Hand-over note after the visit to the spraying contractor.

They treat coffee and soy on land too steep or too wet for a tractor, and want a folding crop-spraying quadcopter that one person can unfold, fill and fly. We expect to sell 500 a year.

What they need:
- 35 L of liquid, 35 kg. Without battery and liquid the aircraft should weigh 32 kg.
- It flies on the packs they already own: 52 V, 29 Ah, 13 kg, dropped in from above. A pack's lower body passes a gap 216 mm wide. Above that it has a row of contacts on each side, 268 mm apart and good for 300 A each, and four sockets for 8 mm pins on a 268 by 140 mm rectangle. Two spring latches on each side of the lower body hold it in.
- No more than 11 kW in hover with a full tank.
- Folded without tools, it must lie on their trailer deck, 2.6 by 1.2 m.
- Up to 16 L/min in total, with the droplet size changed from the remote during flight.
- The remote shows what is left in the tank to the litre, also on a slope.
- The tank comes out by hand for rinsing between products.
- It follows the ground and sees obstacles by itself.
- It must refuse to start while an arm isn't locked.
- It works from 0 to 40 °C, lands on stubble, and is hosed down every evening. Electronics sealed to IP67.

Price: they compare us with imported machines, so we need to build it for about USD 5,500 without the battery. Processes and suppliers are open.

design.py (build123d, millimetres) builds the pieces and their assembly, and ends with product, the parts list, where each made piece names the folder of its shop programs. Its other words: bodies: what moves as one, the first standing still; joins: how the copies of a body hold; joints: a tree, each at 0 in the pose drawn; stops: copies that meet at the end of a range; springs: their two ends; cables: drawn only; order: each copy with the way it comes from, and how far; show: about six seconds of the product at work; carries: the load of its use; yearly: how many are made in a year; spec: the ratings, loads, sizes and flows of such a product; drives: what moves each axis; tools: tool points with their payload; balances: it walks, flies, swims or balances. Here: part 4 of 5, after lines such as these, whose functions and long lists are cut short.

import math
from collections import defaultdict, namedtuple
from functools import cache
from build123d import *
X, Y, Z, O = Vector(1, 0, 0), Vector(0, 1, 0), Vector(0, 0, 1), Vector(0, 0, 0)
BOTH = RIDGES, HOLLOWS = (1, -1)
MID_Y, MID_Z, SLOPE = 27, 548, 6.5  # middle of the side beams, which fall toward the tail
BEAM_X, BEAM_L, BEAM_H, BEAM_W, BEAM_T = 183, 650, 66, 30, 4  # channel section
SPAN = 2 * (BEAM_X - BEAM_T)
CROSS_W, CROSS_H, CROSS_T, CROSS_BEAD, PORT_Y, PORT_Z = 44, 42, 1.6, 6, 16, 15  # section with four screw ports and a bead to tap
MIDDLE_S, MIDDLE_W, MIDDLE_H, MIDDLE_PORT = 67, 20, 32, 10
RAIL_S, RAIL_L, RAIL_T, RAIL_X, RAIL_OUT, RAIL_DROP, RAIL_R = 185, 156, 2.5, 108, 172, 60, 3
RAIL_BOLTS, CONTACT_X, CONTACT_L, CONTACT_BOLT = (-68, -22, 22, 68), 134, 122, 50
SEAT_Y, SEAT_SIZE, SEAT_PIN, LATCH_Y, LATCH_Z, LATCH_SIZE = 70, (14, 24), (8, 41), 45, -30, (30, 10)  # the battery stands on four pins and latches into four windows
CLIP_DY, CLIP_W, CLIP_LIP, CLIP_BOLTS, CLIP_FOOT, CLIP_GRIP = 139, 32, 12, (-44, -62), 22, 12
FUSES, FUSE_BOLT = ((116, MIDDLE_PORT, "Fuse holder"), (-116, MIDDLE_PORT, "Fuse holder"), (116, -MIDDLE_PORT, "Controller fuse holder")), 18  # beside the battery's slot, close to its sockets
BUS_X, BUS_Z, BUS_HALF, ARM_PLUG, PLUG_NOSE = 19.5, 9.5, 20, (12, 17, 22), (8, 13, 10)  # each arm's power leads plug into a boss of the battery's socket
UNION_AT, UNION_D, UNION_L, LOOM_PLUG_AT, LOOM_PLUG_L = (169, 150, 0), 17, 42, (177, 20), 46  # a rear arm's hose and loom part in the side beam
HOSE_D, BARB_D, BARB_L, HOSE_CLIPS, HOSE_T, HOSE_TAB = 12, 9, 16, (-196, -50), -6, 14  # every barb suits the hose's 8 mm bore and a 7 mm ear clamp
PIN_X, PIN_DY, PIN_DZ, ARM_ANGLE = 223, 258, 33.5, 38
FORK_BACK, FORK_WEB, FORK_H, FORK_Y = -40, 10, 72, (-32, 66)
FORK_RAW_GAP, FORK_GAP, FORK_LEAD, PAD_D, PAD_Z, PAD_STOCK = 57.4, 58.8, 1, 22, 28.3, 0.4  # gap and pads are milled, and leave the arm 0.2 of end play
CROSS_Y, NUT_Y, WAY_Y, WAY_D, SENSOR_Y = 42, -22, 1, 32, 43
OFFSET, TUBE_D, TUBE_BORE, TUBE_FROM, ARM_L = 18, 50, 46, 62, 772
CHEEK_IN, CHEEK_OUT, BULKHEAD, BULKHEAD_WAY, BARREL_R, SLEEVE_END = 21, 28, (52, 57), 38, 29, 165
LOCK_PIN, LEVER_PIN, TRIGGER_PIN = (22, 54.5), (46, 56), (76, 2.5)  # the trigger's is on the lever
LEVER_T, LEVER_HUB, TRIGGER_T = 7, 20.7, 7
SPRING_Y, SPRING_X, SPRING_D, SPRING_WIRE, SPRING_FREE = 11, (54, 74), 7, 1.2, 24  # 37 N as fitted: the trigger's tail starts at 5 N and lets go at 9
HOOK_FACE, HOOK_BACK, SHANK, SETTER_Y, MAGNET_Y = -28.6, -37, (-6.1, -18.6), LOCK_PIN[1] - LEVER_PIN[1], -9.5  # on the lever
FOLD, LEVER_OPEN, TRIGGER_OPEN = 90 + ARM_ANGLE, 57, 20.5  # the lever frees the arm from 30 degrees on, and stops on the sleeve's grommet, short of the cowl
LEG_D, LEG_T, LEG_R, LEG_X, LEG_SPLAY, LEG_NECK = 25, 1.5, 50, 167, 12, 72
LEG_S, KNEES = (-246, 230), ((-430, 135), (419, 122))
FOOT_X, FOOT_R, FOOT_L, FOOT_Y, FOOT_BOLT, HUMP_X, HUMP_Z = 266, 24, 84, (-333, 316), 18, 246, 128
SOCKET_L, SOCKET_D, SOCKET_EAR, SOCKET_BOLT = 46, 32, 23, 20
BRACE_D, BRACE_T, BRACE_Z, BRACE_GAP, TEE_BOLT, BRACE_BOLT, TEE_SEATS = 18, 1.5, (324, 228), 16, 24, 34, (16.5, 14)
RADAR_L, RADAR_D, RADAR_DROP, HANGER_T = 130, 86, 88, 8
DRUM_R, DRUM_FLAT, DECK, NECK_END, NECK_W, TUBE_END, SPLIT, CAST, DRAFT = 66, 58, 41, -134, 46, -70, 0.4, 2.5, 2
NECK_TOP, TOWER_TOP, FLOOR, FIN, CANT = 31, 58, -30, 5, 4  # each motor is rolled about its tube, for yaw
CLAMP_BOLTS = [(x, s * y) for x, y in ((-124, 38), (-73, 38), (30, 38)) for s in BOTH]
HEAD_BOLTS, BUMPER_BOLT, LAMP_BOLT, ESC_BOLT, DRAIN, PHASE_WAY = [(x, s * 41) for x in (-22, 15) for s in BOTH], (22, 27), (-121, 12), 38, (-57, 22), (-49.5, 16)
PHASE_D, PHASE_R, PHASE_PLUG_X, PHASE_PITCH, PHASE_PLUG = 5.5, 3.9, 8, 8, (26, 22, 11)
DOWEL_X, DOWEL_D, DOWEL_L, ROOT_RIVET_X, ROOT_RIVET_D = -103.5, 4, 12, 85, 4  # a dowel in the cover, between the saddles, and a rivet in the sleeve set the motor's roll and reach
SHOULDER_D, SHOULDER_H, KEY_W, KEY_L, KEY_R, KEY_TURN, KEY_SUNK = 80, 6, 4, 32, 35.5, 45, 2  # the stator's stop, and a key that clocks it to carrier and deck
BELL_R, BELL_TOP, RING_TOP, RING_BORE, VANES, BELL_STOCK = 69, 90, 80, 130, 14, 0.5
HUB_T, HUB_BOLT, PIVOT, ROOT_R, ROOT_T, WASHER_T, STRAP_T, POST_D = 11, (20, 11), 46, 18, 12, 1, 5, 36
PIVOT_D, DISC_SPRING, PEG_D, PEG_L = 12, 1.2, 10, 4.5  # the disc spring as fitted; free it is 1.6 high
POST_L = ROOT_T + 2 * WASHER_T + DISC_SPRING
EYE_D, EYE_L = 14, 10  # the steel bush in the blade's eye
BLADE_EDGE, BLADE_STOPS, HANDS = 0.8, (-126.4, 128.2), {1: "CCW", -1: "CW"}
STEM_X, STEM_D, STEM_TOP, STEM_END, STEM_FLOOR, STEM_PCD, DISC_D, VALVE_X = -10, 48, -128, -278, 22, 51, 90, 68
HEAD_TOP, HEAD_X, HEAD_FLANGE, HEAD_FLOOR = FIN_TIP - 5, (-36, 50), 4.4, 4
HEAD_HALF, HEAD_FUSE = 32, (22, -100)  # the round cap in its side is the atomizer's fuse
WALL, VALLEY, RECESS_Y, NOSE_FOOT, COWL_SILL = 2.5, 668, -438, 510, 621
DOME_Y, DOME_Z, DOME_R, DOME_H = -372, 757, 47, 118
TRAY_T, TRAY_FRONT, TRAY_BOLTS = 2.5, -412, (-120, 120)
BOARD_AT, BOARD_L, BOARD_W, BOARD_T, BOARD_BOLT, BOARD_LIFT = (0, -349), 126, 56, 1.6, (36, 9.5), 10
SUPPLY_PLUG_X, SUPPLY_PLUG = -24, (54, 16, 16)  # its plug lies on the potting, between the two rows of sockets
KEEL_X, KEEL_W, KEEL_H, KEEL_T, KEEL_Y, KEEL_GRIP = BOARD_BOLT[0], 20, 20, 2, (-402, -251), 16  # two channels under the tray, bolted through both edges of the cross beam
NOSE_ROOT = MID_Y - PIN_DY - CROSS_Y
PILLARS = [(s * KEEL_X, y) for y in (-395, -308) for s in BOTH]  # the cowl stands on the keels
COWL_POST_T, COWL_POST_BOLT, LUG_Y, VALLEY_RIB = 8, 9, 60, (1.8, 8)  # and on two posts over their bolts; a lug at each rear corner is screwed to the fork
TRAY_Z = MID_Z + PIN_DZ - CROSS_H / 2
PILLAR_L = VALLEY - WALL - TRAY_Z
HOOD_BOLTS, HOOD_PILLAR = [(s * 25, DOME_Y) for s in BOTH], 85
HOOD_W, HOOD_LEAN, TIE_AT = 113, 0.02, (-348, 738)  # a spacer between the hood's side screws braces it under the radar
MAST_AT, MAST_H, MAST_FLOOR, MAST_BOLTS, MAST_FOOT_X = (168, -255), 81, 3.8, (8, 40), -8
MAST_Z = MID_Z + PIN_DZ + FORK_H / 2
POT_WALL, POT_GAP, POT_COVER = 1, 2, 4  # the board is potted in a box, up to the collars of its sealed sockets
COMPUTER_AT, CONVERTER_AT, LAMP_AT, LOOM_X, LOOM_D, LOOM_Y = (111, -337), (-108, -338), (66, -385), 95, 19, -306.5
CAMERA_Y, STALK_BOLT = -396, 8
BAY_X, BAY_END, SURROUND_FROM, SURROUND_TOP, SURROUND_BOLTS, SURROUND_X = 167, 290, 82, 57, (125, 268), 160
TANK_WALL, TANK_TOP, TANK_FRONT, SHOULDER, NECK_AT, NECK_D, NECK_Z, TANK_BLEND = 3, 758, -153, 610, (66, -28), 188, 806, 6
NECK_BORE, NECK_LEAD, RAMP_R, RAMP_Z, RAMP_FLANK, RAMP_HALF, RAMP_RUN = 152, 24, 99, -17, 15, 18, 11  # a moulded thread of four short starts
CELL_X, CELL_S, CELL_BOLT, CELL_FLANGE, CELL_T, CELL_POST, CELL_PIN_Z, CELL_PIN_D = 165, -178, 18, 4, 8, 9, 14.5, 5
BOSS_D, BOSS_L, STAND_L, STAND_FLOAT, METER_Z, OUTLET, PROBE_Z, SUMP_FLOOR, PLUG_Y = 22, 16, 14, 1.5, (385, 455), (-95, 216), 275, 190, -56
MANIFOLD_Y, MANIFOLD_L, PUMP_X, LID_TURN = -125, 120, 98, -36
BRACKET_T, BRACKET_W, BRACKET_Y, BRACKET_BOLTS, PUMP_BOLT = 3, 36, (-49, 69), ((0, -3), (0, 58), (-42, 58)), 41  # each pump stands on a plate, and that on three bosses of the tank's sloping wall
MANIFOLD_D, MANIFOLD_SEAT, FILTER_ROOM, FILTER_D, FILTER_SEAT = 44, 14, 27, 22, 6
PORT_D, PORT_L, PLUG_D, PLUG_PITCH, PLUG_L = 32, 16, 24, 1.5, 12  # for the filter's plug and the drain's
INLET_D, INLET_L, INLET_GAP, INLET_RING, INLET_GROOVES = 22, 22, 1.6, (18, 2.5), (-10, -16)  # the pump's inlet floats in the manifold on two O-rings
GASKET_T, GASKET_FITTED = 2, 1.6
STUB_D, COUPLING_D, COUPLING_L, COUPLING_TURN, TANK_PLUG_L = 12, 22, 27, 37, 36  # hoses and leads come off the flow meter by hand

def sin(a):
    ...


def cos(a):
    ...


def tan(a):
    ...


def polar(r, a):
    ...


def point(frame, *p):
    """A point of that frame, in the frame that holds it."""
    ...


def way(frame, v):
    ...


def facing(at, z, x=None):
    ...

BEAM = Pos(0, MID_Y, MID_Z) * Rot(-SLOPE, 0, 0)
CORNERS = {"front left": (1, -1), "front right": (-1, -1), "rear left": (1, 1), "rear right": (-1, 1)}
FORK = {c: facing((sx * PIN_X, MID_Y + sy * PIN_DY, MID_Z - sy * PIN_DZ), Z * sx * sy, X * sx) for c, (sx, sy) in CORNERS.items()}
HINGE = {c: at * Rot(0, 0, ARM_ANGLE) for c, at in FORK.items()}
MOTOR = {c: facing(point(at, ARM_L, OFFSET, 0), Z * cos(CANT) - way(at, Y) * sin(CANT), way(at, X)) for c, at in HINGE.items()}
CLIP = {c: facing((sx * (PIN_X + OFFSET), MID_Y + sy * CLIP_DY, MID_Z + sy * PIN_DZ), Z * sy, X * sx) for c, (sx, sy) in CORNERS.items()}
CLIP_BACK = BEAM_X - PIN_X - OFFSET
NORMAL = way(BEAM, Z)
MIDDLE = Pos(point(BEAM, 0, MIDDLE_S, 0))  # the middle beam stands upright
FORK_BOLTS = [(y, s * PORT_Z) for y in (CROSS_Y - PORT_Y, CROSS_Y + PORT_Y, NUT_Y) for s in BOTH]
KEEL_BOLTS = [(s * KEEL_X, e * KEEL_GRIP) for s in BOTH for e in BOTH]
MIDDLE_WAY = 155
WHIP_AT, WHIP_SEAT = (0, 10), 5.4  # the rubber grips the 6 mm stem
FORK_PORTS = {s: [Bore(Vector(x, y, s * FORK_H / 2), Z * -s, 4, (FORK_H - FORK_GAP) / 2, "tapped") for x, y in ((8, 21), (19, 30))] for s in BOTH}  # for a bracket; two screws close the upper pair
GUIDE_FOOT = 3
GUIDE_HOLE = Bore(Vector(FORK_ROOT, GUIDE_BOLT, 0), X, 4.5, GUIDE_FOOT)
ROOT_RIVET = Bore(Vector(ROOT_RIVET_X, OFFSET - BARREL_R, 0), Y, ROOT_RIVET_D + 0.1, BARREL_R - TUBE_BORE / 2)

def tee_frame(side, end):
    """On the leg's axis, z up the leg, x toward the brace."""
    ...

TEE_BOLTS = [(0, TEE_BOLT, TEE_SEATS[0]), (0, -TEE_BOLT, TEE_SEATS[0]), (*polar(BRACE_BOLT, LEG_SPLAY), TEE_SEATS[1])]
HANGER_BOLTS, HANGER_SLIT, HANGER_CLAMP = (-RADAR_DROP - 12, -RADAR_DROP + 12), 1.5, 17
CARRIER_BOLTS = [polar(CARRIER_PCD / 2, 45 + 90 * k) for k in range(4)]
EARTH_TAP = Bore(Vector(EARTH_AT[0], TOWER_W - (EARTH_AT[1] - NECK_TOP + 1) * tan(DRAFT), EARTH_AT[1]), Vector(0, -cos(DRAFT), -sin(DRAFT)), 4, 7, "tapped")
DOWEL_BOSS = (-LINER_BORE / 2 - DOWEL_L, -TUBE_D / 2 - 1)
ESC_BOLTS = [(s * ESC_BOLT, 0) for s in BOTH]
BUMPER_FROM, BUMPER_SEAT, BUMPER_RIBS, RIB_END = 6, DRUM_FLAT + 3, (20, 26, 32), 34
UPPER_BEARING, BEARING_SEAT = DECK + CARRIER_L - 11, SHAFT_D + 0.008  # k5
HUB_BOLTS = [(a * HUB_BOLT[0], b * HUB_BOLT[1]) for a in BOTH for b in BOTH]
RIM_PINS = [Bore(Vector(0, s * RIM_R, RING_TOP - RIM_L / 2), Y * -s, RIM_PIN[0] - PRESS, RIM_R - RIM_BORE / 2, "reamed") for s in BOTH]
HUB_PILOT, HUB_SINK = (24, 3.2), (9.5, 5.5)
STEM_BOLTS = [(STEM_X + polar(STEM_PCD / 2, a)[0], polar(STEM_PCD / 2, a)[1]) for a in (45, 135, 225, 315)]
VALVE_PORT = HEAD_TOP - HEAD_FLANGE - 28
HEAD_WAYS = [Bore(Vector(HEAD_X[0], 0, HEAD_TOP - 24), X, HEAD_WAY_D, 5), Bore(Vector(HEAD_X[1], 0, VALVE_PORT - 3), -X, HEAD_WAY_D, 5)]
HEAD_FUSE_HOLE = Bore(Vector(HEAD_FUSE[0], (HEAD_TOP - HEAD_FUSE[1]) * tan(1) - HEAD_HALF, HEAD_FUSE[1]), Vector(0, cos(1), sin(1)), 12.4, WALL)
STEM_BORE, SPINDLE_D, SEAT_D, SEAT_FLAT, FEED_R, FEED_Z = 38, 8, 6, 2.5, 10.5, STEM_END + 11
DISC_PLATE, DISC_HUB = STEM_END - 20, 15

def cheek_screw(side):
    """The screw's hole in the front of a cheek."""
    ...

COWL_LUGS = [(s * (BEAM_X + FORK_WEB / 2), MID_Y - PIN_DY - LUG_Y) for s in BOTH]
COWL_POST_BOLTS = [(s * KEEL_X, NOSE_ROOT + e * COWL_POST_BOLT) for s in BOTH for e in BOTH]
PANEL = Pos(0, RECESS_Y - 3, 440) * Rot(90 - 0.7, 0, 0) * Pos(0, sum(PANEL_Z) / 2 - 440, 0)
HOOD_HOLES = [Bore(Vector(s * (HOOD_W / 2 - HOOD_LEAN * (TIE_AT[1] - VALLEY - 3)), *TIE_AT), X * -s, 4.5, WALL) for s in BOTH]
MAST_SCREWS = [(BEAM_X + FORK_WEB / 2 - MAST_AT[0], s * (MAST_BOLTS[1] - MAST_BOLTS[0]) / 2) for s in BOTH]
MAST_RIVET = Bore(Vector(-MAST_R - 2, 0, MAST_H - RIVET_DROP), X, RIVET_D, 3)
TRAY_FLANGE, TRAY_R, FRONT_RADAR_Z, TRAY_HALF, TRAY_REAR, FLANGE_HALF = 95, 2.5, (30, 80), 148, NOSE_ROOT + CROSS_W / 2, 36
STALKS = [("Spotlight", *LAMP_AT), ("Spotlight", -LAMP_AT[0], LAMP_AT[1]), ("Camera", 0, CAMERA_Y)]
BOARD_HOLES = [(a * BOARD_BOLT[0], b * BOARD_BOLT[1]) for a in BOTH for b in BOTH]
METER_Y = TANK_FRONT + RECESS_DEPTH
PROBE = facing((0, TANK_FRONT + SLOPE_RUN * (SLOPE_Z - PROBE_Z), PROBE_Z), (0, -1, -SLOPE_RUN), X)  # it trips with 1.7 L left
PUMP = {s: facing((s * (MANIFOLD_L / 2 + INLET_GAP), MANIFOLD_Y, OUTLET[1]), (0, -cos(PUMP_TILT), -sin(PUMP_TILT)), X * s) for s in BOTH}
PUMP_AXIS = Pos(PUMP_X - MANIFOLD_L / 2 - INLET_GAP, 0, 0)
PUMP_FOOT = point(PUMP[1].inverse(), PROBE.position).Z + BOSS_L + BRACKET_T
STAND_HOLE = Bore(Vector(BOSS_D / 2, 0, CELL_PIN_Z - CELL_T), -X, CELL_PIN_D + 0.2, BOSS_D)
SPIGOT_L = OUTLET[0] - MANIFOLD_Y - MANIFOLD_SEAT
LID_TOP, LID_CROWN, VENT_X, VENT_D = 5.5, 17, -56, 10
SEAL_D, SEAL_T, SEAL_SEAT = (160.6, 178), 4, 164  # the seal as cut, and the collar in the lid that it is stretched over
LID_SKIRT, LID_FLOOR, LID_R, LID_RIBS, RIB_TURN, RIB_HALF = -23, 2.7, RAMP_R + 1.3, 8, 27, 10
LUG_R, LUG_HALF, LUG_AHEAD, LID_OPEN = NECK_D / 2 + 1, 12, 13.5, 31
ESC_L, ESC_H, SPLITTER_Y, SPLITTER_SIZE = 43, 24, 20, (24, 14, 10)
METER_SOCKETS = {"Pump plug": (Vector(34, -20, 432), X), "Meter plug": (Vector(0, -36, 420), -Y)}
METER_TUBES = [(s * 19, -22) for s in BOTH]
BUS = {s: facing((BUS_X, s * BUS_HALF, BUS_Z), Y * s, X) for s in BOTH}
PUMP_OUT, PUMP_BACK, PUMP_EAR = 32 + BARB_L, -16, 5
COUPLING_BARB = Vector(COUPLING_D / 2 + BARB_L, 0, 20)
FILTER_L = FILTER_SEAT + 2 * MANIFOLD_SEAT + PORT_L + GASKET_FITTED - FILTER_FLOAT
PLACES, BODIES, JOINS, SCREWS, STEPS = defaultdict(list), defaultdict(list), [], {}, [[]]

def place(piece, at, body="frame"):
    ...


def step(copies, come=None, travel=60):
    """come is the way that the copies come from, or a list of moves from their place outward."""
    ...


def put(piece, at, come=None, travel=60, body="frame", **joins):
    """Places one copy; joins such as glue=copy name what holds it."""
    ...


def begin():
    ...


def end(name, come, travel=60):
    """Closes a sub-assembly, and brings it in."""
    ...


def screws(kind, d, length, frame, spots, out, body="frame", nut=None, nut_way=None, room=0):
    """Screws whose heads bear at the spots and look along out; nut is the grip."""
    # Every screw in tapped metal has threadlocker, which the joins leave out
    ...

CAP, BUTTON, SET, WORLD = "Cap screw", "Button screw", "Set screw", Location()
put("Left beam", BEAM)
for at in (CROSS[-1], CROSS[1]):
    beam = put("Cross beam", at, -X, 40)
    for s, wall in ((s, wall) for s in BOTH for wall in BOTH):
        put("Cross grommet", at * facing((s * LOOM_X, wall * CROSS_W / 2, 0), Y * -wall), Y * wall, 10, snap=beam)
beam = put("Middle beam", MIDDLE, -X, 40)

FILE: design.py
for s in BOTH:
    put("Middle grommet", MIDDLE * facing((s * MIDDLE_WAY, -MIDDLE_W / 2, 0), Y), -Y, 30, snap=beam)
put("Right beam", BEAM, -X, 40)
for s in BOTH:
    screws(BUTTON, 5, 12, MIDDLE, [(s * BEAM_X, 0, e * MIDDLE_PORT) for e in BOTH], X * s)
    for along in HOSE_CLIPS:
        put("Hose clip", at := BEAM * facing((s * SPAN / 2, along, HOSE_T - HOSE_TAB), X * -s, Z), X * -s, 35)
        screws(BUTTON, 4, 6, at, [Z * 2], Z, room=40)
    along, t = LOOM_PLUG_AT
    begin()
    clip = put("Hose clip", at := BEAM * facing((s * SPAN / 2, along, t - HOSE_TAB), X * -s, Z))
    put("Loom plug", at * facing((HOSE_TAB, -LOOM_PLUG_L / 2, HOSE_D / 2 + 2), Y), way(at, Y), 35, clamp=clip)
    end(f"loom plug {s}", X * -s, 35)
    screws(BUTTON, 4, 6, at, [Z * 2], Z, room=40)
    put("Hose union", at := BEAM * Pos(s * UNION_AT[0], *UNION_AT[1:]) * Rot(0, 0, 90 - 90 * s), X * -s, 35)
    screws(BUTTON, 4, 6, at, [(SPAN / 2 - UNION_AT[0] - 2, 0, -HOSE_TAB)], -X, room=40)
for x, z, piece in FUSES:
    put(piece, at := MIDDLE * facing((x, MIDDLE_W / 2, z), Y, X), Y, 20)
    screws(BUTTON, 4, 10, at, [(e * FUSE_BOLT, 0, 4) for e in BOTH], Z)
FORKS, CLIPS = {}, {}
for c, at in FORK.items():
    FORKS[c] = put("Hinge fork", at, way(at, X), 20)
    screws(CAP, 6, 25, at, [(FORK_BACK + FORK_WEB, y, z) for y, z in FORK_BOLTS[:4]], X)
    screws(CAP, 6, 25, at, [(FORK_BACK + FORK_WEB, y, z) for y, z in FORK_BOLTS[4:]], X, nut=FORK_WEB + BEAM_T, nut_way=[way(at, X) * -45])
    put("Hinge grommet", at * facing((FORK_BACK - BEAM_T, WAY_Y, 0), X), way(at, -X), 45, snap=FORKS[c])
    screws(BUTTON, 4, 6, at, [hole.at for hole in FORK_PORTS[math.prod(CORNERS[c])]], Z * math.prod(CORNERS[c]))
    put("Lock sensor", at * facing((FORK_BACK + FORK_WEB + 3, SENSOR_Y, 0), -X), way(at, X), 22, glue=FORKS[c])
    put("Cable guide", at, way(at, X), 85)
    screws(BUTTON, 4, 10, at, [GUIDE_HOLE.at + X * GUIDE_FOOT], X)
    CLIPS[c] = put("Arm clip", CLIP[c], way(CLIP[c], X), 20)
    for z in CLIP_BOLTS:
        put("Clip spacer", CLIP[c] * facing((CLIP_BACK, 0, z), X), way(CLIP[c], X), 30)
    screws(CAP, 4, 16, CLIP[c], [(CLIP_BACK + CLIP_GRIP, 0, z) for z in CLIP_BOLTS], X)
    if "front" in c:
        put("Whip", CLIP[c] * Pos(WHIP_AT[0], WHIP_AT[1] * CORNERS[c][0], 39), -Z, 12, press=CLIPS[c])
SEATS, STRIPS, RAIL = [], {}, {s: BEAM * Pos(0, RAIL_S, BEAM_T - BEAM_H / 2) * Rot(0, 0, 90 - 90 * s) for s in BOTH}
for s in BOTH:
    begin()
    put("Battery rail", RAIL[s])
    step(pair := [place(piece, RAIL[s] * Pos(CONTACT_X, 0, RAIL_T)) for piece in ("Contact strip", "Contact blades")], NORMAL, 20)
    JOINS.append([*pair, "press"])  # the blades are moulded into the socket
    STRIPS[s] = pair[0]
    screws(BUTTON, 4, 10, RAIL[s], [(CONTACT_X, e * CONTACT_BOLT, 0) for e in BOTH], -Z)
    SEATS += [put("Battery seat", RAIL[s] * Pos(CONTACT_X, e * SEAT_Y, RAIL_T), NORMAL, 20) for e in BOTH]
    screws(BUTTON, 5, 12, RAIL[s], [(CONTACT_X, e * SEAT_Y, 0) for e in BOTH], -Z)
    end(f"battery rail {s}", X * -s, 40)
    screws(CAP, 5, 16, BEAM, [(s * LEG_X, RAIL_S + RAIL_BOLTS[0], -BEAM_H / 2)], -Z, nut=BEAM_T + RAIL_T, nut_way=[NORMAL * 43, X * -s * 80])

# The landing gear
SKIDS = {}
for s, piece in ((1, "Left skid"), (-1, "Right skid")):
    for along, grip, lift in zip(LEG_S, (BEAM_T, BEAM_T + RAIL_T), (13, 43)):
        at = BEAM * Pos(s * LEG_X, along, -BEAM_H / 2)
        put("Leg socket", at, -NORMAL, 20)
        screws(CAP, 5, 60, at, [(0, e * SOCKET_EAR, -SOCKET_L) for e in BOTH], -Z, nut=SOCKET_L + grip, nut_way=[NORMAL * lift, X * -s * 80])
    SKIDS[s] = put(piece, WORLD, -NORMAL, 60)
    screws(CAP, 5, 40, BEAM, [(s * (LEG_X + SOCKET_D / 2), along, -BEAM_H / 2 - SOCKET_BOLT) for along in LEG_S], X * s, nut=SOCKET_D)
    for y in FOOT_Y:
        at = Pos(s * FOOT_X, y, FOOT_R)
        put("Foot half", at, Z, 20)
        put("Foot half", at * Rot(0, 180, 0), -Z, 20, clamp=SKIDS[s])  # both halves squeeze the tube
        screws(CAP, 4, 20, at, [(e * FOOT_BOLT, 0, 7) for e in BOTH], Z, nut=14)
RADAR = Pos(0, tee_frame(1, 1).position.Y, BRACE_Z[1] - RADAR_DROP)
for e, piece in enumerate(("Front brace", "Rear brace")):
    tees = {s: tee_frame(s, e) for s in BOTH}
    back = way(tees[1], Y)
    put("Tee half A", tees[1], back, 25)
    put("Tee half B", tees[-1], back, 25)
    axis = Pos(0, tees[1].position.Y, BRACE_Z[e])
    begin()
    brace = put(piece, axis * facing(O, X, back))
    for s in BOTH if e else ():
        at = axis * facing(X * s * RADAR_L / 2, X * s, Y * s)
        put("Radar hanger", at, X * s, 170, clamp=brace)
        screws(CAP, 4, 16, at, [(8, HANGER_CLAMP, HANGER_T / 2)], X)
    if e:
        put("Terrain radar", RADAR, -Z, 70)
        for s in BOTH:
            screws(BUTTON, 4, 16, RADAR, [(s * (RADAR_L / 2 + HANGER_T), 0, z + RADAR_DROP) for z in HANGER_BOLTS], X * s)
    end(piece.lower(), -back, 25)
    put("Tee half B", tees[1], -back, 25)
    put("Tee half A", tees[-1], -back, 25)
    for s in BOTH:
        for seat, length in zip(TEE_SEATS, (40, 35)):
            screws(BUTTON, 4, length, tees[s], [(x, s * seat, z) for x, z, y in TEE_BOLTS if y == seat], Y * s, nut=2 * seat)

# The arms, their locks, motors and rotors. Parked headings of each hub and its two blades:
PARKED = {"front left": (52, 131, 157), "front right": (130, 57, 25), "rear left": (133, 212, 235), "rear right": (65, 350, 331)}
JOINTS, STOPS, SPRINGS, DRIVES, STRAIGHT = [], [], [], [], {}


def hinge(name, on, frame, **more):
    JOINTS.append({"name": name, "type": "hinge", "on": on, "moves": name, "at": list(frame.position), "axis": list(way(frame, Z)), **more})


def stop(joint, at, *between):
    STOPS.append({"joint": joint, "at": at, "between": list(between)})

for c, (sx, sy) in CORNERS.items():
    arm, lever, trigger, rotor = (f"{c} {word}" for word in ("arm", "lever", "trigger", "rotor"))
    H, M = HINGE[c], MOTOR[c]
    L = H * Pos(*LEVER_PIN, 0)
    T = L * Pos(*TRIGGER_PIN, 0)
    u, w = way(H, X), way(H, Z)
    begin()
    sleeve = put("Arm sleeve", H, body=arm)
    cushion = put("Sleeve grommet", H * facing((BULKHEAD[1], OFFSET, 0), -X), u, 120, arm, snap=sleeve)
    for s in BOTH:
        put("Hinge bush", H * facing(Z * s * PAD_Z, Z * s), w * s, 10, arm, press=sleeve)
    tube = put("Arm tube", M, u, 110, arm, glue=sleeve)
    put("Blind rivet", H * facing(ROOT_RIVET.at, -Y), way(H, -Y), 12, arm, stake=[sleeve, tube])
    put("Tube liner", M * facing(X * TUBE_END, X, Z), u, 75, arm, glue=tube)
    begin()
    hook = put("Lock lever", L, body=lever)
    put("Lock magnet", L * facing((HOOK_BACK, MAGNET_Y, 0), X), -u, 10, lever, glue=hook)
    setter, = screws(SET, 5, 8, L, [(LOCK_PIN[0] - LEVER_PIN[0] - 4 - 8, SETTER_Y, 0)], -X, lever)
    spring = put("Trigger spring", L * facing((SPRING_X[0], SPRING_Y, LEVER_T + 0.2 + TRIGGER_T / 2), X), w, 12, lever)
    catch = put("Lock trigger", T * Pos(0, 0, LEVER_T + 0.2 + TRIGGER_T / 2), u, 6, trigger)
    put("Trigger screw", T * Pos(0, 0, LEVER_T), w, 18, lever)
    end(lever, [u * 4, way(H, Y) * 40])
    put("Lever pin", L * Pos(0, 0, -27.5), w, 58, arm, press=sleeve)
    end(arm, u, 90)
    pivot = facing(H.position + Z * FORK_H / 2, Z)
    put("Hinge pin", pivot, Z, 75)
    screws(BUTTON, 8, 12, pivot, [-Z * FORK_H], -Z)
    lock = put("Lock pin", Pos(point(H, *LOCK_PIN, 0) - Z * 35), Z, 75, press=FORKS[c])
    at = RAIL[sx] * Pos(CONTACT_X, 0, RAIL_T) * BUS[sx * sy]
    put("Arm plug", at, [way(at, Z) * (PLUG_NOSE[2] + 2), NORMAL * 36, X * -sx * 70], snap=STRIPS[sx])

    hand = 1 if sx * sy > 0 else -1
    up, bearing = way(M, Z), math.degrees(math.atan2(u.Y, u.X))
    R = M * Rot(0, 0, PARKED[c][0] - bearing)
    begin()
    carrier = put("Stator carrier", M * Pos(0, 0, DECK), body=arm)
    rings = {}
    for name, z in (("Top bearing", UPPER_BEARING), ("Thrust bearing", DECK)):
        rings[name] = [place(f"{name} outer", M * Pos(0, 0, z), arm), place(f"{name} inner", M * Pos(0, 0, z), rotor)]
        step(rings[name], -up, 42)
        JOINS.append([rings[name][0], carrier, "press"])
        if name == "Top bearing":
            put("Bearing spacer", R, -up, 32, rotor)
    put("Stator key", M * Rot(0, 0, KEY_TURN) * Pos(0, 0, DECK - KEY_SUNK), up, 45, arm, glue=carrier)
    stator = put("Stator", M, up, 40, arm, glue=carrier)
    housing = put("Motor housing", M, -up, 30, arm, clamp=tube)
    screws(BUTTON, 4, 6, M, [EARTH_TAP.at], -EARTH_TAP.along, arm)
    screws(CAP, 5, 12, M, [(x, y, DECK - 4) for x, y in CARRIER_BOLTS], -Z, arm)
    put("Deck grommet", M * Pos(PHASE_WAY[0], 0, DECK - 4), -up, 45, arm, snap=housing)
    put("Navigation lamp", M * Pos(LAMP_BOLT[0], 0, NECK_TOP), up, 35, arm)
    screws(BUTTON, 4, 10, M, [(LAMP_BOLT[0], s * LAMP_BOLT[1], NECK_TOP - CAST) for s in BOTH], -Z, arm)
    begin()
    bell = put("Rotor bell", R, body=rotor)
    shaft = put("Rotor shaft", R, up, 55, rotor, press=bell)
    magnets = put("Magnet ring", R, -up, 45, rotor, press=bell)  # warmed, with retaining compound
    for pin in RIM_PINS:
        put("Ring pin", R * facing(pin.at + pin.along * 2.5, -pin.along), way(R, -pin.along), 10, rotor, press=bell)
    end(f"{c} bell", up, 55)
    JOINS.extend([inner, shaft, "press"] for _, inner in rings.values())
    put("Shaft washer", R * Pos(0, 0, DECK - 1.6), -up, 10, rotor)
    screws(CAP, 6, 16, R, [(0, 0, DECK - 1.6)], -Z, rotor)
    end(f"{c} motor", up, 40)
    begin()
    cover = put("Motor cover", M, body=arm, clamp=tube)
    driver = put("Speed controller", M * Pos(0, 0, FLOOR + CAST), up, 35, arm)
    put("Splitter", M * Pos(0, hand * SPLITTER_Y, FLOOR + CAST + ESC_H), up, 15, arm, glue=driver)
    screws(BUTTON, 4, 10, M, [(x, y, FLOOR) for x, y in ESC_BOLTS], -Z, arm)
    put("Drain grommet" if sy > 0 else "Grommet", M * Pos(DRAIN[0], 0, FLOOR), -up, 10, arm, snap=cover)
    put("Motor dowel", M * Pos(DOWEL_X, 0, DOWEL_BOSS[0]), -up, 15, arm, press=cover)
    put("Pod gasket", M * Pos(0, 0, -SPLIT), up, 15, arm, glue=cover)
    put("Phase plug", M * Pos(PHASE_PLUG_X, 0, FLOOR + CAST + ESC_H), up, 15, arm, press=driver)  # its leads reach with the cover 50 mm down
    end(f"{c} cover", -up, 40)
    screws(CAP, 5, 40, M, [(x, y, FLOOR) for x, y in CLAMP_BOLTS], -Z, arm)
    put("Motor bumper", M, u, 80, arm)
    screws(BUTTON, 4, 10, M, [(BUMPER_SEAT, s * BUMPER_BOLT[0], BUMPER_BOLT[1]) for s in BOTH], X, arm)

    seat = BELL_TOP + HUB_T
    begin()
    plate = put("Blade hub", R * Pos(0, 0, BELL_TOP), body=rotor)
    for s in BOTH:
        put("Pivot sleeve", R * Pos(s * PIVOT, 0, seat), -up, 32, rotor, press=plate)
    end(f"{c} hub", up, 20)
    screws(CAP, 5, 12, R, [(x, y, seat - HUB_SINK[1]) for x, y in HUB_BOLTS], Z, rotor)
    buffer = put("Blade stop", R * Pos(0, 0, seat), up, 20, rotor)
    hinge(rotor, arm, M)
    DRIVES.append({"joint": rotor, "by": [stator, magnets], "rated": 13, "peak": 25, "speed": 15000, "brake": False})
    for k, (s, heading) in enumerate(zip(BOTH, PARKED[c][1:])):
        name, other = (f"{c} blade {n}" for n in (k + 1, 2 - k))
        at = R * Pos(s * PIVOT, 0, seat)
        put("Blade washer", at, up, 20, rotor)
        B = at * Pos(0, 0, WASHER_T + ROOT_T / 2) * Rot(0, 0, heading - PARKED[c][0])
        begin()
        inner = put(f"Blade spar {HANDS[hand]}", B, body=name)
        copy = put(f"Blade {HANDS[hand]}", B, up, 30, name, overmould=inner)
        put("Blade bush", B * Pos(0, 0, -EYE_L / 2), up, 15, name, press=inner)
        end(name, up, 30)
        washer = put("Blade washer", at * Pos(0, 0, WASHER_T + ROOT_T), up, 20, rotor)
        put("Blade spring", at * Pos(0, 0, POST_L - DISC_SPRING), up, 20, rotor)
        STRAIGHT[name] = (PARKED[c][0] + 180 * k - heading + 180) % 360 - 180
        limits = sorted(STRAIGHT[name] + hand * a for a in BLADE_STOPS)
        hinge(name, rotor, B, range=limits, holds_by=[washer, copy], after={other: (PARKED[c][0] + 180 * (1 - k) - PARKED[c][2 - k] + 180) % 360 - 180})
        for a in limits:
            stop(name, a, copy, buffer)
    put("Blade strap", R * Pos(0, 0, seat + POST_L), up, 20, rotor)
    screws(BUTTON, 8, 12, R, [(s * PIVOT, 0, seat + POST_L + STRAP_T) for s in BOTH], Z, rotor)

    # One side is folded at a time: the front arm first, over the rear one; both rotors are turned outward for it
    # holds_by names the lock of the spread arm; folded, the rubber clip holds it
    front, rear = (f"{word} {c.split()[1]}" for word in ("front", "rear"))
    first = {f"{front} rotor": 180, f"{rear} rotor": 180, f"{front} trigger": TRIGGER_OPEN, f"{front} lever": LEVER_OPEN}
    hinge(arm, "frame", H, range=[-FOLD, 0], holds_by=[setter, lock], after=first | ({f"{front} arm": -FOLD, trigger: TRIGGER_OPEN, lever: LEVER_OPEN} if sy > 0 else {}))
    hinge(lever, arm, L, range=[0, LEVER_OPEN], holds_by=[catch, sleeve], after={trigger: TRIGGER_OPEN})
    hinge(trigger, lever, T, range=[0, TRIGGER_OPEN])
    stop(arm, 0, sleeve, lock)
    stop(arm, -FOLD, tube, CLIPS[rear if sy < 0 else front])
    stop(lever, 0, hook, sleeve)
    stop(lever, LEVER_OPEN, hook, cushion)
    stop(trigger, 0, catch, sleeve)
    stop(trigger, TRIGGER_OPEN, catch, hook)
    SPRINGS.append({"copy": spring, **{word: [body, list(point(L, x, SPRING_Y, LEVER_T + 0.2 + TRIGGER_T / 2))] for word, body, x in zip(("from", "to"), (lever, trigger), SPRING_X)}})

    if sy > 0:
        disc, S = f"{c} disc", M * Pos(STEM_X, 0, 0)
        begin()
        put("Atomizer stem", S, body=arm)
        step(pair := [place(piece, S * Pos(0, 0, STEM_END + STEM_FLOOR), body) for piece, body in (("Atomizer motor", arm), ("Atomizer spindle", disc))], up, 185)
        screws(CAP, 3, 25, S, [(0, s * 10, STEM_END) for s in BOTH], -Z, arm)
        put("Hose nipple", S * facing((STEM_D / 2, 0, FEED_Z), X, Z), u, 14, arm)
        head = put("Atomizer head", M, up, 20, arm)
        for hole in HEAD_WAYS:
            at = M * facing(hole.at + hole.along * (HEAD_TOP - hole.at.Z) * tan(1), hole.along * cos(1) + Z * sin(1))
            put("Head grommet", at, way(at, -Z), 10, arm, snap=head)
        screws(CAP, 3, 10, M, [(x, y, STEM_TOP + HEAD_FLOOR) for x, y in STEM_BOLTS], Z, arm)
        at = M * facing(HEAD_FUSE_HOLE.at, -HEAD_FUSE_HOLE.along)
        put("Atomizer fuse holder", at, way(at, Z), 48, arm)
        put("Valve nut", at * facing(Z * -WALL, -Z), [way(at, -Z) * 43, up * 75], body=arm)
        put("Valve", M * Pos(VALVE_X, 0, HEAD_TOP - HEAD_FLANGE), [up * -9.2, u * 30], body=arm)
        put("Valve nut", M * Pos(VALVE_X, 0, HEAD_TOP), up, 12, arm)
        end(f"{c} atomizer", -up, 30)
        screws(BUTTON, 4, 16, M, [(x, y, HEAD_TOP - HEAD_FLANGE) for x, y in HEAD_BOLTS], -Z, arm, room=290)
        put("Atomizer disc", S, -up, 30, disc)
        put("Nut M5", S * facing(Z * DISC_PLATE, -Z), -up, 12, disc)
        hinge(disc, arm, S)
        DRIVES.append({"joint": disc, "by": pair, "rated": 0.32, "peak": 0.6, "speed": 90000, "brake": False})

# The nose
TRAY = Pos(0, 0, TRAY_Z)
BOARD = Pos(*BOARD_AT, TRAY_Z + POT_WALL + BOARD_LIFT)
MODULE = TRAY * facing((*COMPUTER_AT, -TRAY_T), -Z, X)
begin()
tray = put("Nose tray", TRAY)
put("Tray grommet", TRAY * facing(Y * LOOM_Y, -Z), Z, 10, snap=tray)
put("Converter", TRAY * Pos(*CONVERTER_AT, 0), Z, 20)
screws(BUTTON, 4, 8, TRAY, [(CONVERTER_AT[0] + s * 25, CONVERTER_AT[1], -TRAY_T) for s in BOTH], -Z)
put("Flight controller", TRAY * Pos(*COMPUTER_AT, 0), Z, 20)
put("Power module", MODULE, -Z, 20)
screws(BUTTON, 4, 12, MODULE, [(s * 25, 0, 3) for s in BOTH], Z)
put("Forward radar", TRAY * Pos(0, TRAY_FRONT, 0), -Y, 20)
screws(BUTTON, 4, 8, TRAY, [(0, TRAY_FRONT + TRAY_T, z) for z in FRONT_RADAR_Z], Y)
for s in BOTH:
    put("Nose keel", TRAY * Pos(s * KEEL_X, 0, -TRAY_T), -Z, 25)
    hole = cheek_screw(s)
    put("Clinch nut", facing(hole.at + hole.along * (WALL + TRAY_T), hole.along), hole.along, 6, press=tray)
pot = put("Potting box", BOARD, Z, 20)
for x, y in BOARD_HOLES:
    put("Board spacer", BOARD * Pos(x, y, -BOARD_LIFT), Z, 20)
screws(BUTTON, 3, 10, BOARD, [(x, y, -BOARD_LIFT - POT_WALL - TRAY_T - KEEL_T) for x, y in BOARD_HOLES], -Z)
put("Hub board", BOARD, Z, 20)
screws(BUTTON, 3, 5, BOARD, [(x, y, BOARD_T) for x, y in BOARD_HOLES], Z)
potting = put("Potting", BOARD, glue=pot)
STEPS[-1][-1]["in_place"] = "poured"
put("Supply plug", BOARD * Pos(SUPPLY_PLUG_X, 0, BOARD_T + POT_COVER), Z, 20, glue=potting)  # by the board's half; the converter's pulls off
for piece, x, y in STALKS:
    put(piece, TRAY * Pos(x, y, -TRAY_T), -Z, 20)
    screws(BUTTON, 4, 10, TRAY, [(x + s * STALK_BOLT, y, 0) for s in BOTH], Z)
end("electronics", -Z, 130)
screws(BUTTON, 4, 10, TRAY, [(x, NOSE_ROOT, -TRAY_T) for x in TRAY_BOLTS], -Z)
screws(BUTTON, 4, 12, TRAY, [(s * KEEL_X, NOSE_ROOT, -TRAY_T - KEEL_T) for s in BOTH], -Z)
begin()
cowl = put("Nose cowl", WORLD)
for x, y in PILLARS:
    put("Cowl pillar", TRAY * Pos(x, y, 0), -Z, 160)
screws(BUTTON, 4, 10, WORLD, [(x, y, VALLEY) for x, y in PILLARS], Z)
for s in BOTH:
    put("Cowl post", TRAY * facing((s * KEEL_X - COWL_POST_T / 2, NOSE_ROOT, CROSS_H), X, Y), -Z, 160)
screws(BUTTON, 4, 10, WORLD, [(x, y, VALLEY) for x, y in COWL_POST_BOLTS], Z)
put("Valley grommet", facing((0, DOME_Y, VALLEY), -Z), Z, 10, snap=cowl)
put("Radar window", PANEL, -Y, 40, glue=cowl)
begin()  # hood, radar and dome are one sealed module, changed as a whole by two screws
hood = put("Radar hood", WORLD)
put("Cowl pillar", facing((-PILLAR_L / 2, *TIE_AT), X), -Z, 80)
for hole in HOOD_HOLES:
    screws(BUTTON, 4, 10, WORLD, [hole.at], -hole.along)
put("Scanning radar", Pos(0, DOME_Y, DOME_Z), Z, 20)
for x, y in HOOD_BOLTS:
    put("Hood pillar", Pos(x, y, VALLEY), -Z, 100)
put("Radar dome", Pos(0, DOME_Y, DOME_Z), Z, 100, glue=hood)
end("radar", Z, 90)
screws(BUTTON, 4, 10, WORLD, [(x, y, VALLEY - WALL) for x, y in HOOD_BOLTS], -Z, room=150)
end("cowl", Z, 170)
screws(BUTTON, 4, 12, TRAY, [(x, y, -TRAY_T - KEEL_T) for x, y in PILLARS], -Z, room=60)
screws(CAP, 4, 55, TRAY, [(x, NOSE_ROOT + y, -TRAY_T - KEEL_T) for x, y in KEEL_BOLTS], -Z)
screws(BUTTON, 4, 12, WORLD, [(x, y, COWL_SILL + 3) for x, y in COWL_LUGS], Z)
for hole in map(cheek_screw, BOTH):
    screws(BUTTON, 4, 10, WORLD, [hole.at], -hole.along)
MAST = {s: Pos(s * MAST_AT[0], MAST_AT[1], MAST_Z) * Rot(0, 0, 90 - 90 * s) for s in BOTH}
for s, at in MAST.items():
    mast = put("Antenna mast", at, Z, 70)
    screws(BUTTON, 4, 10, at, [(x, y, MAST_FLOOR) for x, y in MAST_SCREWS], Z)
    screws(BUTTON, 4, 12, at, [(MAST_FOOT_X, 0, MAST_FLOOR)], Z)
    begin()
    cap = put("Antenna cap", at * Pos(0, 0, MAST_H))
    put("Antenna element", at * Pos(0, 0, MAST_H + 8), -Z, 50, glue=cap)
    end(f"antenna {s}", Z, 20)
    put("Push rivet", at * facing(MAST_RIVET.at, -X), way(at, -X), 10, snap=cap, press=mast)  # its pin spreads the legs, tight in the mast and behind the cap
put("Rear surround", BEAM, NORMAL, 70)
screws(BUTTON, 4, 8, BEAM, [(s * SURROUND_X, at, BEAM_H / 2 + WALL) for s in BOTH for at in SURROUND_BOLTS], Z)

# The tank, on three load cells. The side pins lie across the aircraft and the rear one along it, so that each stand floats 1.5 mm one way
CELLS = [BEAM * facing((s * CELL_X, CELL_S, BEAM_H / 2), Z, Y * s) for s in BOTH] + [MIDDLE * facing(Z * MIDDLE_H / 2, Z, -X)]
for at, length in zip(CELLS, (8, 8, 16)):
    put("Load cell", at, way(at, Z), 20)
    screws(BUTTON, 4, length, at, [(e * CELL_BOLT, 0, CELL_FLANGE) for e in BOTH], Z)
begin()
tank = put("Tank", WORLD)
STANDS = {put("Tank stand", at := cell * facing(Z * CELL_T, Z, -Y), way(cell, -Z), 20, weld=tank): at for cell in CELLS}
for at in [facing((0, METER_Y - BOSS_L, z), Y) for z in METER_Z] + [PROBE * facing(Z * BOSS_L, -Z)]:
    put("Tank boss", at, way(at, -Z), 20, weld=tank)
put("Level switch", PROBE * Pos(0, 0, BOSS_L), way(PROBE, Z), 35)
SPOUT = facing((0, *OUTLET), -Y, X)
spigot = put("Outlet spigot", SPOUT, -Y, 20, weld=tank)
manifold = put("Pump manifold", facing((0, MANIFOLD_Y, OUTLET[1]), X, Y.cross(X)), -Y, 20, weld=spigot)
for at, wall in ((SPOUT * Pos(0, 0, SPIGOT_L + 2 * MANIFOLD_SEAT), manifold), (facing((0, PLUG_Y, SUMP_FLOOR), -Z), tank)):
    put("Plug neck", at, way(at, Z), 20, weld=wall)
    put("Plug gasket", at * Pos(0, 0, PORT_L), way(at, Z), 10)
    put("Outlet filter" if wall == manifold else "Plug", at * Pos(0, 0, PORT_L + GASKET_FITTED), way(at, Z), FILTER_L + 3)
METER = Pos(0, METER_Y - BOSS_L, 0)
meter = put("Flow meter", METER, -Y, 20)
screws(BUTTON, 6, 16, METER, [(0, -4, z) for z in METER_Z], -Y)
for s, name in ((1, "left pump"), (-1, "right pump")):
    at = facing(point(PUMP[s] * PUMP_AXIS, 0, 0, PUMP_FOOT - BRACKET_T), out := way(PUMP[s], Z), X)
    for x, y in BRACKET_BOLTS:
        put("Tank boss", at * facing((s * x, y, 0), -Z), out, 20, weld=tank)
    begin()
    bracket = put("Pump bracket", at if s > 0 else at * facing(Z * BRACKET_T, -Z, -X))
    for e in BOTH:
        put("Clinch nut", at * facing(Y * e * PUMP_BOLT, -Z), -out, 6, press=bracket)
    end(f"{name} bracket", out, 20)
    screws(BUTTON, 6, 16, at, [(s * x, y, BRACKET_T) for x, y in BRACKET_BOLTS], Z)
    begin()
    step(pair := [place("Pump", PUMP[s]), place("Impeller", PUMP[s] * PUMP_AXIS, name)])
    for x in INLET_GROOVES:
        put("Pump gasket", PUMP[s] * facing(X * x, X), X * -s, 16)
    end(name, X * s, INLET_L + 3)
    screws(BUTTON, 4, 12, at, [(0, e * PUMP_BOLT, BRACKET_T + PUMP_EAR) for e in BOTH], Z)
    hinge(name, "frame", PUMP[s] * PUMP_AXIS)
    DRIVES.append({"joint": name, "by": pair, "rated": 0.1, "peak": 0.2, "speed": 54000, "brake": False})
end("tank", Z, 650)  # it lifts out whole, once three pins, two couplings and two plugs are off
COUPLING = {s: METER * Pos(x, y, METER_Z[1] + 8) * Rot(0, 0, s * (90 - COUPLING_TURN) - 90) for s, (x, y) in zip(BOTH, METER_TUBES)}
for at in COUPLING.values():
    put("Hose coupling", at, [Z * 15, Y * -30], snap=meter)
for piece, (at, out) in METER_SOCKETS.items():
    put(piece, METER * facing(at, out), out, 12)
for stand, at in STANDS.items():
    put("Tank pin", at * facing(STAND_HOLE.at, X), way(at, X), 30, snap=stand)
put("Filler basket", Pos(*NECK_AT, NECK_Z), Z, 95, rests=tank)
LID = Pos(*NECK_AT, NECK_Z) * Rot(0, 0, LID_TURN)
begin()
lid = put("Tank lid", LID, body="lid")
seal = put("Lid seal", LID * Pos(0, 0, LID_FLOOR - SEAL_T), -Z, 30, "lid", press=lid)
put("Breather", LID * Pos(VENT_X, 0, LID_CROWN), Z, 20, "lid", snap=lid)
put("Vent cap", LID * Pos(0, 0, LID_CROWN), Z, 20, "lid", weld=lid)
end("lid", Z, 40)
STEPS[-1][-1]["turn"] = {"at": list(LID.position), "axis": list(Z), "angle": LID_OPEN}
hinge("lid", "frame", LID, type="screw", pitch=NECK_LEAD, range=[0, LID_OPEN], comes_out=True, holds_by=[seal, tank])

# Supply and wiring
#   52 V rail: the 14S 29 Ah battery (out in this pose; it stands on the rails' seats and latches into their windows, and its switch and BMS are the main
#     cut-off) lands on two blade sockets, 300 A each against a peak of 277 A. Each socket feeds the two speed controllers of its side, by plugged 8 AWG
#     pairs: 55 A in hover, and 130 A at most, to which each controller is set. Each controller drives its motor by a plug and a loop of three 10 AWG leads (82 A in hover, 157 A peak) and reads the
#     rotor from them. In the rear pods a lead with the bus runs on through a 15 A fuse in the atomizer's head to its motor (10 A). Three fused leads leave the
#     sockets, all outside the battery's slot: from the right one to the converter (10 A), from the left one to a plug on the flow meter's junction and so to
#     both pumps (10 A, 4 A drawn), and to the power module (3 A).
#   12 V for flight: the power module (2 A) supplies the flight controller and its camera, and nothing else. The hub board gives it a second supply.
#   12 V for the rest: the converter (8 A) supplies the hub board (fuse 6.3 A, 4.5 A drawn) by a lead that is soldered to it and potted in; the lead's
#     sealed 12 A plug fits none of the board's sockets. Every other lead has a sealed, latching socket and a resettable fuse
#     of its own there: three radars, two spotlights, flow meter, lock switches, the load cells' excitation, and a six-core loom to each arm (12 V, ground,
#     CAN pair, PWM, valve). In each pod a splitter shares that loom out to the speed controller, the 12 V lamp and, at the rear, the 12 V valve, which a
#     transistor on the hub board switches.
#   Signals: one CAN bus serves the motors alone, with a PWM line to each speed controller in reserve; a second serves radars, pumps, flow meter, battery
#     and the hub board's controller. Both are stars of 2.5 m at most, run at 250 kbit/s and terminated with 60 ohms at the centre. The three load cells
#     have a lead each to the hub board's bridge converter; the rear lock switches and the terrain radar go by the sockets' looms, the level switch to the
#     flow meter; coaxial leads run from the two RTK antennas and the two whips to the flight controller.
#   Service: an arm comes off at its power plug, its loom's plug (in the side beam at the rear, on the hub board in front) and its hose union. The scanning
#     radar's lead has two spare turns under the cowl, which is lifted until a hand reaches the hub board.
#   There is no brake and no stop button: the remote disarms the controllers, and an open lock blocks arming.
#   Hoses are listed among the cables, and their ear clamps are left out
CABLES, RED, DARK, HOSE = [], "red rubber", "black rubber", "#d9dad6 rubber"


def via(frame, *points, body="frame"):
    return [(body, point(frame, p)) for p in points]


def cable(d, finish, *stretches):
    stops = [s for stretch in stretches for s in stretch]
    legs = [b[1] - a[1] for a, b in zip(stops, stops[1:])]
    ways = [legs[0], *(a / a.length ** 2 + b / b.length ** 2 for a, b in zip(legs, legs[1:])), legs[-1]]
    CABLES.append({"d": d, "finish": finish, "through": [[body, list(p), list(v.normalized())] for (body, p), v in zip(stops, ways)]})


# Each lane: its points in the fork and over the guide, its points in the knuckle (above or below the open hook), and its angle in the tube
LANES = {"hose": ([(-65, -38, 7.5), (-60, -17, 5.5), (-46, -2, 4), (-29, 7.2, 4.2), (-14, 18, 8)], [(20, 16, 13.5), (BULKHEAD[0], 15, 11.2)], 105),
         "signal": ([(-62, 5, 2), (-45, 11, -2), (-29, 12.8, -2.5), (-14, 26, 2)], [(22, 27, 11), (BULKHEAD[0], 27.5, 10.5)], 35),
         **{pole: ([(-46, -3 + 3.5 * pole, -7 - 2 * pole), (-29, 3.5 + 3.2 * pole, -8.5 + pole), (-15, 17 + 2 * pole, -12 + 3 * pole)], [(20, 18 + 3 * pole, -13), (BULKHEAD[0], 18 + 4 * pole, -12)], -90 + 30 * pole) for pole in BOTH}}
COIL_R, COIL_TURNS, COIL_X = 14, 4, (115, ARM_L + TUBE_END - 55)
PHASE_LANES = [(-1, 0, 19), (0, -120, 22), (1, 120, 16)]  # each phase lead: its pin of the plug, its hole in the grommet, and the height at which it turns aside


def through_arm(c, lane):
    """Out of the side beam, over the guide, and along the tube in a heat-set helix, which gives the 45 mm that the fold takes and draws them back."""
    fork, knuckle, angle = LANES[lane]
    steps = round(8 * COIL_TURNS)
    turns = [polar(COIL_R, angle + 45 * k) for k in range(steps + 1)]
    coil = [(COIL_X[0] + (COIL_X[1] - COIL_X[0]) * k / steps, OFFSET + y, z) for k, (y, z) in enumerate(turns)]
    upright = Vector(1, 1, math.prod(CORNERS[c]))
    fork, knuckle = ([Vector(*(a * b for a, b in zip(p, upright))) for p in points] for points in (fork, knuckle + coil))
    return via(FORK[c], *fork) + via(HINGE[c], *knuckle, body=f"{c} arm")


def hub(socket):
    """Down onto a socket of the hub board."""
    return via(BOARD, (*SOCKETS[socket], 30), (*SOCKETS[socket], 9))


SOCKETS = {name: (s * x, 21) for s, side in zip(BOTH, ("left", "right")) for name, x in ((f"front {side}", 52), (f"rear {side}", 36), (f"{side} socket", 20), (f"{side} lock", 6.5))}
SOCKETS |= {name: (10.7 * k - 56.5, -21) for k, name in enumerate(("right light", "scanning radar", "forward radar", "meter", "right cell", "rear cell", "left cell", "left light", "controller"), 1)}
SOCKETS["flight"] = (53.5, -21)
CONTACT_OUT, FLOOR_T = CONTACT_X + BUS_X, BEAM_T + RAIL_T - BEAM_H / 2


def cross_way(s, dx, dz):
    return via(WORLD, *((s * (LOOM_X + dx), y, MID_Z + PIN_DZ + dz) for y in (-250, -273, -296)))


def into_nose(s, dx, dz, socket):
    """Through the front cross beam, and in a loop onto the hub board."""
    x, (to, y, _) = s * (LOOM_X + dx), point(BOARD, *SOCKETS[socket], 0)
    top = 644 - abs(to) / 2
    over = [(x - s * 2, -317, 597 + dz), ((2 * x + to) / 3, y + 2, top - 1), ((x + 3 * to) / 4, y, top - 2)]
    return cross_way(s, dx, dz) + via(WORLD, *over) + hub(socket)


def off_meter(plug):
    at, out = METER_SOCKETS[plug]
    return via(METER, at + out * TANK_PLUG_L, at + out * (TANK_PLUG_L + 8))


def in_beam(s, *points):
    return via(BEAM, *((s * x, along, t) for x, along, t in points))

for c, (sx, sy) in CORNERS.items():
    M, arm, hand = MOTOR[c], f"{c} arm", sx * sy
    esc_z = FLOOR + CAST + ESC_H
    splitter = Vector(-SPLITTER_SIZE[0] / 2, hand * SPLITTER_Y, esc_z + SPLITTER_SIZE[2] / 2)
    for pole, finish in zip(BOTH, (RED, DARK)):
        feed = in_beam(sx, *((CONTACT_OUT, RAIL_S + sy * (BUS_HALF + ARM_PLUG[2] + run), FLOOR_T + BUS_Z + 0.5 - 3.5 * pole) for run in (0, 4)))
        if sy < 0:
            x, z = 155 + 3.4 * pole, (-3 - 3.4 * pole) * hand
            feed += in_beam(sx, (x - 0.5, 108, -19.5 - 1.5 * pole), (x + 1, MIDDLE_S + 13, -23), (x + 2, MIDDLE_S - 13, -23), (x + 1, -40, -16 - 2 * pole), (155, -150, -10 - 9 * pole))
            feed += via(FORK[c], (-68, -36, z), (-61, -17, z))
        cable(6.5, finish, feed, through_arm(c, pole), via(M, (-98, 10 * pole * hand, -10), (-66, 13 * pole * hand, -10), (-ESC_L, 18 * pole * hand, esc_z - 8), body=arm))
    for lane, turn, high in PHASE_LANES:
        x, y = polar(PHASE_R, turn)
        plug, low = PHASE_PLUG_X + lane * PHASE_PITCH, esc_z + PHASE_PLUG[2] / 2
        way_in = [(PHASE_WAY[0] + x, y, z) for z in (43, 34)]
        loop = [(PHASE_WAY[0] + x + 1, y - 6, high), (-42 - 5 * lane, -25 - 2 * lane, 13), (-17, -46 - 6 * lane, 8), (plug - 1, -26, low + 1), (plug, -PHASE_PLUG[1] / 2, low)]
        cable(PHASE_D, DARK, via(M, *((a, b * hand, z) for a, b, z in way_in + loop), body=arm))
    lamp_way = [(LAMP_BOLT[0] - 1, 0, NECK_TOP), (LAMP_BOLT[0] + 3.5, 0, 26.9), (-105, 0, 26.7), (TUBE_END - 6, 0, 26.7), (TUBE_END + 6, 0, 26.6), (-55, 13 * hand, 26), (-38, 38 * hand, 24), (-12, 48 * hand, 23), (2, 34 * hand, 22), (-6, 21 * hand, 16)]
    cable(2.5, DARK, via(M, *lamp_way, splitter + (6, 0, 5), body=arm))
    if sy > 0:
        (along, t), half = LOOM_PLUG_AT, LOOM_PLUG_L / 2
        lane = via(WORLD, (sx * 108, -229, 587), (sx * 134, -218, 591)) + in_beam(sx, (160, -225, 20), (169, -180, 18), (170, -120, 20), (170.5, 34, 23), (170.5, 94, 24), (171, along - half - 10, t), (171, along - half, t))
        cable(5, DARK, into_nose(sx, 4, 4, c)[::-1], lane)
        lane = in_beam(sx, (171, along + half, t), (170, along + half + 5, t), (155, 236, 20), (151, 256, 12))
    else:
        lane = into_nose(sx, 4, -4, c)[::-1] + via(WORLD, (sx * 104, -237, 580), (sx * 124, -228, 584))
    cable(5, DARK, lane, through_arm(c, "signal"), via(M, (-95, 12 * hand, 7), (-66, 15 * hand, 5), (-36, 19 * hand, 2), splitter, body=arm))
    cable(3, DARK, via(M, splitter + (SPLITTER_SIZE[0], 0, 0), (24, 20 * hand, 6), (34, 17 * hand, 4), (38, 16 * hand, esc_z), body=arm))
    sensor = via(FORK[c], (FORK_BACK - 8, SENSOR_Y, 0), (-90, SENSOR_Y, 0), (-114, SENSOR_Y, 0))
    if sy < 0:
        cable(2.5, DARK, sensor, via(WORLD, (sx * (LOOM_X + 1), -283, MID_Z + PIN_DZ)), into_nose(sx, 0, 0, f"{c.split()[1]} lock")[2:])
        continue
    cable(2.5, DARK, sensor, via(WORLD, (sx * (LOOM_X + 3), 314, MID_Z - PIN_DZ), (sx * (LOOM_X + 3), 305, MID_Z - PIN_DZ)),
          in_beam(sx, (106, 272, -3), (124, 271, -9), (140, 267, -18), (144, 256, -21), (144, RAIL_S + CONTACT_L / 2, -21)))
    (x, along, t), half = UNION_AT, UNION_L / 2
    cable(HOSE_D, HOSE, via(COUPLING[sx], COUPLING_BARB, COUPLING_BARB + X * 8), via(WORLD, (sx * 78, -223, 506), (sx * 106, -229, 545), (sx * 146, -214, 566)),
          in_beam(sx, *((171, at + e, HOSE_T) for at in HOSE_CLIPS for e in (-6, 10)), (162, 4, -3), (MIDDLE_WAY, MIDDLE_S - 18, -2), (MIDDLE_WAY, MIDDLE_S + 17, 2), (x, along - half - 4, t), (x, along - 6, t)))
    cable(HOSE_D, HOSE, in_beam(sx, (x, along + 6, t), (x, along + half + 4, t)), through_arm(c, "hose"),
          via(M, (-98, -5 * hand, 11), (-72, -2 * hand, 2), (-60.5, -2, -14), (DRAIN[0] - 1, -2.5, FLOOR), (-48, -2, -53), (-22, -1, -67), (18, 0, VALVE_PORT), (VALVE_X - 9 - BARB_L, 0, VALVE_PORT), body=arm))
    cable(HOSE_D, HOSE, via(M, (VALVE_X, 0, HEAD_TOP - HEAD_FLANGE - 88 - BARB_L), (VALVE_X - 3, 0, -168), (STEM_X + 51, 0, -216), (STEM_X + STEM_D / 2 + 18.75, 0, FEED_Z + 7 + BARB_L), body=arm))
    x, z = HEAD_FUSE
    cable(5, DARK, via(M, (-14, 29, -16), (-18, 41, -14), (-31, 45, -9), (-45, 35, -4), (-53, 19, -3), (-55, 8, -15), (DRAIN[0] + 2, 6.5, FLOOR - 1), (-50, 7, -49), (HEAD_X[0], 7.5, -62), (-8, 14, -66), (x - 6, 14, -76), (x, 8, z + 5), body=arm))
    cable(5, DARK, via(M, (x - 5, -10, z), (2, -8, z - 4), (STEM_X, 0, STEM_TOP + 4), (STEM_X, 0, STEM_TOP - 10), (STEM_X, 0, STEM_END + STEM_FLOOR + 70), body=arm))
    cable(2.5, DARK, via(M, splitter + (0, -4 * hand, 0), (-36, 12 * hand + 2, 2), (-56, 6 * hand + 5, -4), (DRAIN[0] - 4.5, 6, FLOOR - 1), (-53, 5, -58), (HEAD_X[0], 5, -70), (5, 6, -82), (HEAD_X[1] - 3, 5, -82), (VALVE_X - 8, 4, -82), body=arm))
    cable(4.5, DARK, in_beam(sx, (CONTACT_OUT - 2.5, RAIL_S + 8, FLOOR_T + BUS_Z + ARM_PLUG[1] / 2), (151, RAIL_S + 3, 6), (153, 168, 14), (161, 140, 14), (172, 118, 13), (175.5, 96, 22), (175.5, 34, 23), (175.5, -120, 20), (174, -185, 17), (166, -222, 23)),
          via(WORLD, (sx * 136, -212, 597), (sx * 102, -222, 590)), into_nose(sx, -4, 3, f"{c.split()[1]} socket"))
for k, (x, z, _) in enumerate(FUSES):
    s, fuse = math.copysign(1, x), MIDDLE * Pos(x, MIDDLE_W / 2, z)
    if k == 2:
        cable(3.5, DARK, in_beam(s, (CONTACT_X - 10, RAIL_S - CONTACT_L / 2, FLOOR_T + 8), (CONTACT_X - 12, 110, -15)), via(fuse, (6, 16, 0)))
        cable(3.5, DARK, via(fuse, (-13, 10, 0), (-28, 9, 8), (-31, 7, 24), (-18, 4, 33), (-4, 3, 33)), in_beam(s, (148, 68, 24), (158, 30, 24), (159, -20, 24), (159, -150, 22), (158, -205, 20), (150, -232, 16)),
              via(WORLD, (132, -219, 578), (122, -235, 564), (116, -262, 550)), via(MODULE, (0, -35, 9), (0, -13, 9)))
        continue
    cable(5, DARK, in_beam(s, (CONTACT_X - 6, RAIL_S - CONTACT_L / 2, FLOOR_T + 16), (CONTACT_X - 15, 108, -3)), via(fuse, (-s * 4, 16, 0)))
    ahead = via(fuse, (s * 13, 12, 0), (s * 32, 10, 9)) + in_beam(s, (163, 60, 23.5), (165, 14, 23), (164, -150, 17), (157, -215, 13))
    if s > 0:
        cable(5, DARK, ahead, via(WORLD, (126, -212, 580), (108, -208, 552), (108, -190, 490), (101, -181, 446)), off_meter("Pump plug")[::-1])
    else:
        cable(5, DARK, ahead, via(WORLD, (-128, -212, 582), (-99, -224, 578)), cross_way(s, -4, -3.5), via(WORLD, (4 - LOOM_X, CONVERTER_AT[1] + 23, TRAY_Z + 14)))
COMPUTER = Pos(*COMPUTER_AT, TRAY_Z + 22)


def onto_computer(x, y):
    return via(COMPUTER, (x, y, 14), (x, y, 0))


for s, side in zip(BOTH, ("left", "right")):
    over = [(128, -275, 613), (132, -302, 612)] if s > 0 else [(-100, -272, 609), (-40, NOSE_ROOT, 607), (50, NOSE_ROOT, 607), (108, -296, 614)]
    cable(3, DARK, via(MAST[s], (0, 0, MAST_H + 8), (-8, 5 * s, 50), (-20, 10 * s, 14), (-20, 10 * s, -1)), via(WORLD, (s * 138, -250, 608), *over), onto_computer(17 + 6 * s, 18))
    cable(3, DARK, via(CLIP[f"front {side}"], (-6, WHIP_AT[1] * s, 50), (-45, 20 * s, 30)),
          via(WORLD, (s * 152, -175, 520), (s * 128, -215, 520), (s * 50, -285, 530), (s * 5, -303, 548), (s * 5, -303, 570), (24, -298, 600 + 2 * s), (70, -303, 612 + 2 * s)), onto_computer(-24 + 3 * s, 18))
    cable(3, DARK, via(WORLD, (s * LAMP_AT[0], -363, TRAY_Z - 41), (s * 45, -335, 520), (s * 6, -310, 540), (s * 5, -309, 572), (s * 12, -322, 606), (s * 22, -350, 620)), hub(f"{side} light"))
    cable(2.5, DARK, in_beam(s, (CELL_X, CELL_S - CELL_BOLT - 7, BEAM_H / 2 + 2), (CELL_X - 3, CELL_S - 42, BEAM_H / 2 + 3)), via(WORLD, (s * 140, -216, 612), (s * 100, -255, 615), (s * 64, -300, 634), (8 + s * 20, -352, 639)), hub(f"{side} cell"))
    inlet = point(METER, *METER_TUBES[s < 0], METER_Z[0] - 22 - BARB_L)
    nozzle = PUMP[s] * PUMP_AXIS
    top = max(BOTH, key=lambda e: way(nozzle, Y * e).Z)
    cable(HOSE_D, HOSE, via(nozzle, (-10, top * PUMP_OUT, -2), (-14, top * (PUMP_OUT + 16), -2)), via(WORLD, inlet + (s * 14, 2, -42), inlet))
    cable(4, DARK, via(nozzle, (0, top * 31, 65), (0, top * 48, 60)), via(WORLD, (s * 80, -200, 300), (s * 50, -176, 385)), via(METER, (s * 34, -11, 410)))
cable(6, DARK, off_meter("Meter plug"), via(WORLD, (0, -272, 444), (0, -299, 505), (0, -306, 552), (0, -306, 585), (0, -320, 616), (-7, -352, 624)), hub("meter"))
cable(2.5, DARK, via(PROBE, (0, 0, BOSS_L + 10), (0, 0, BOSS_L + 20)), via(WORLD, (0, -166, 272), (0, -176, 330)), via(METER, (0, -20, METER_Z[0] - 15), (0, -20, METER_Z[0] + 10)))
cable(2.5, DARK, via(MIDDLE, (-CELL_BOLT - 7, 0, MIDDLE_H / 2 + 2), (-70, 0, MIDDLE_H / 2 + 2), (-130, 0, MIDDLE_H / 2 + 5)), in_beam(-1, (157, 36, 24), (159, -20, 24), (159, -150, 22), (158, -205, 24), (149, -236, 25)),
      via(WORLD, (-128, -222, 608), (-94, -256, 612), (-58, -300, 630), (-4, -350, 638)), hub("rear cell"))
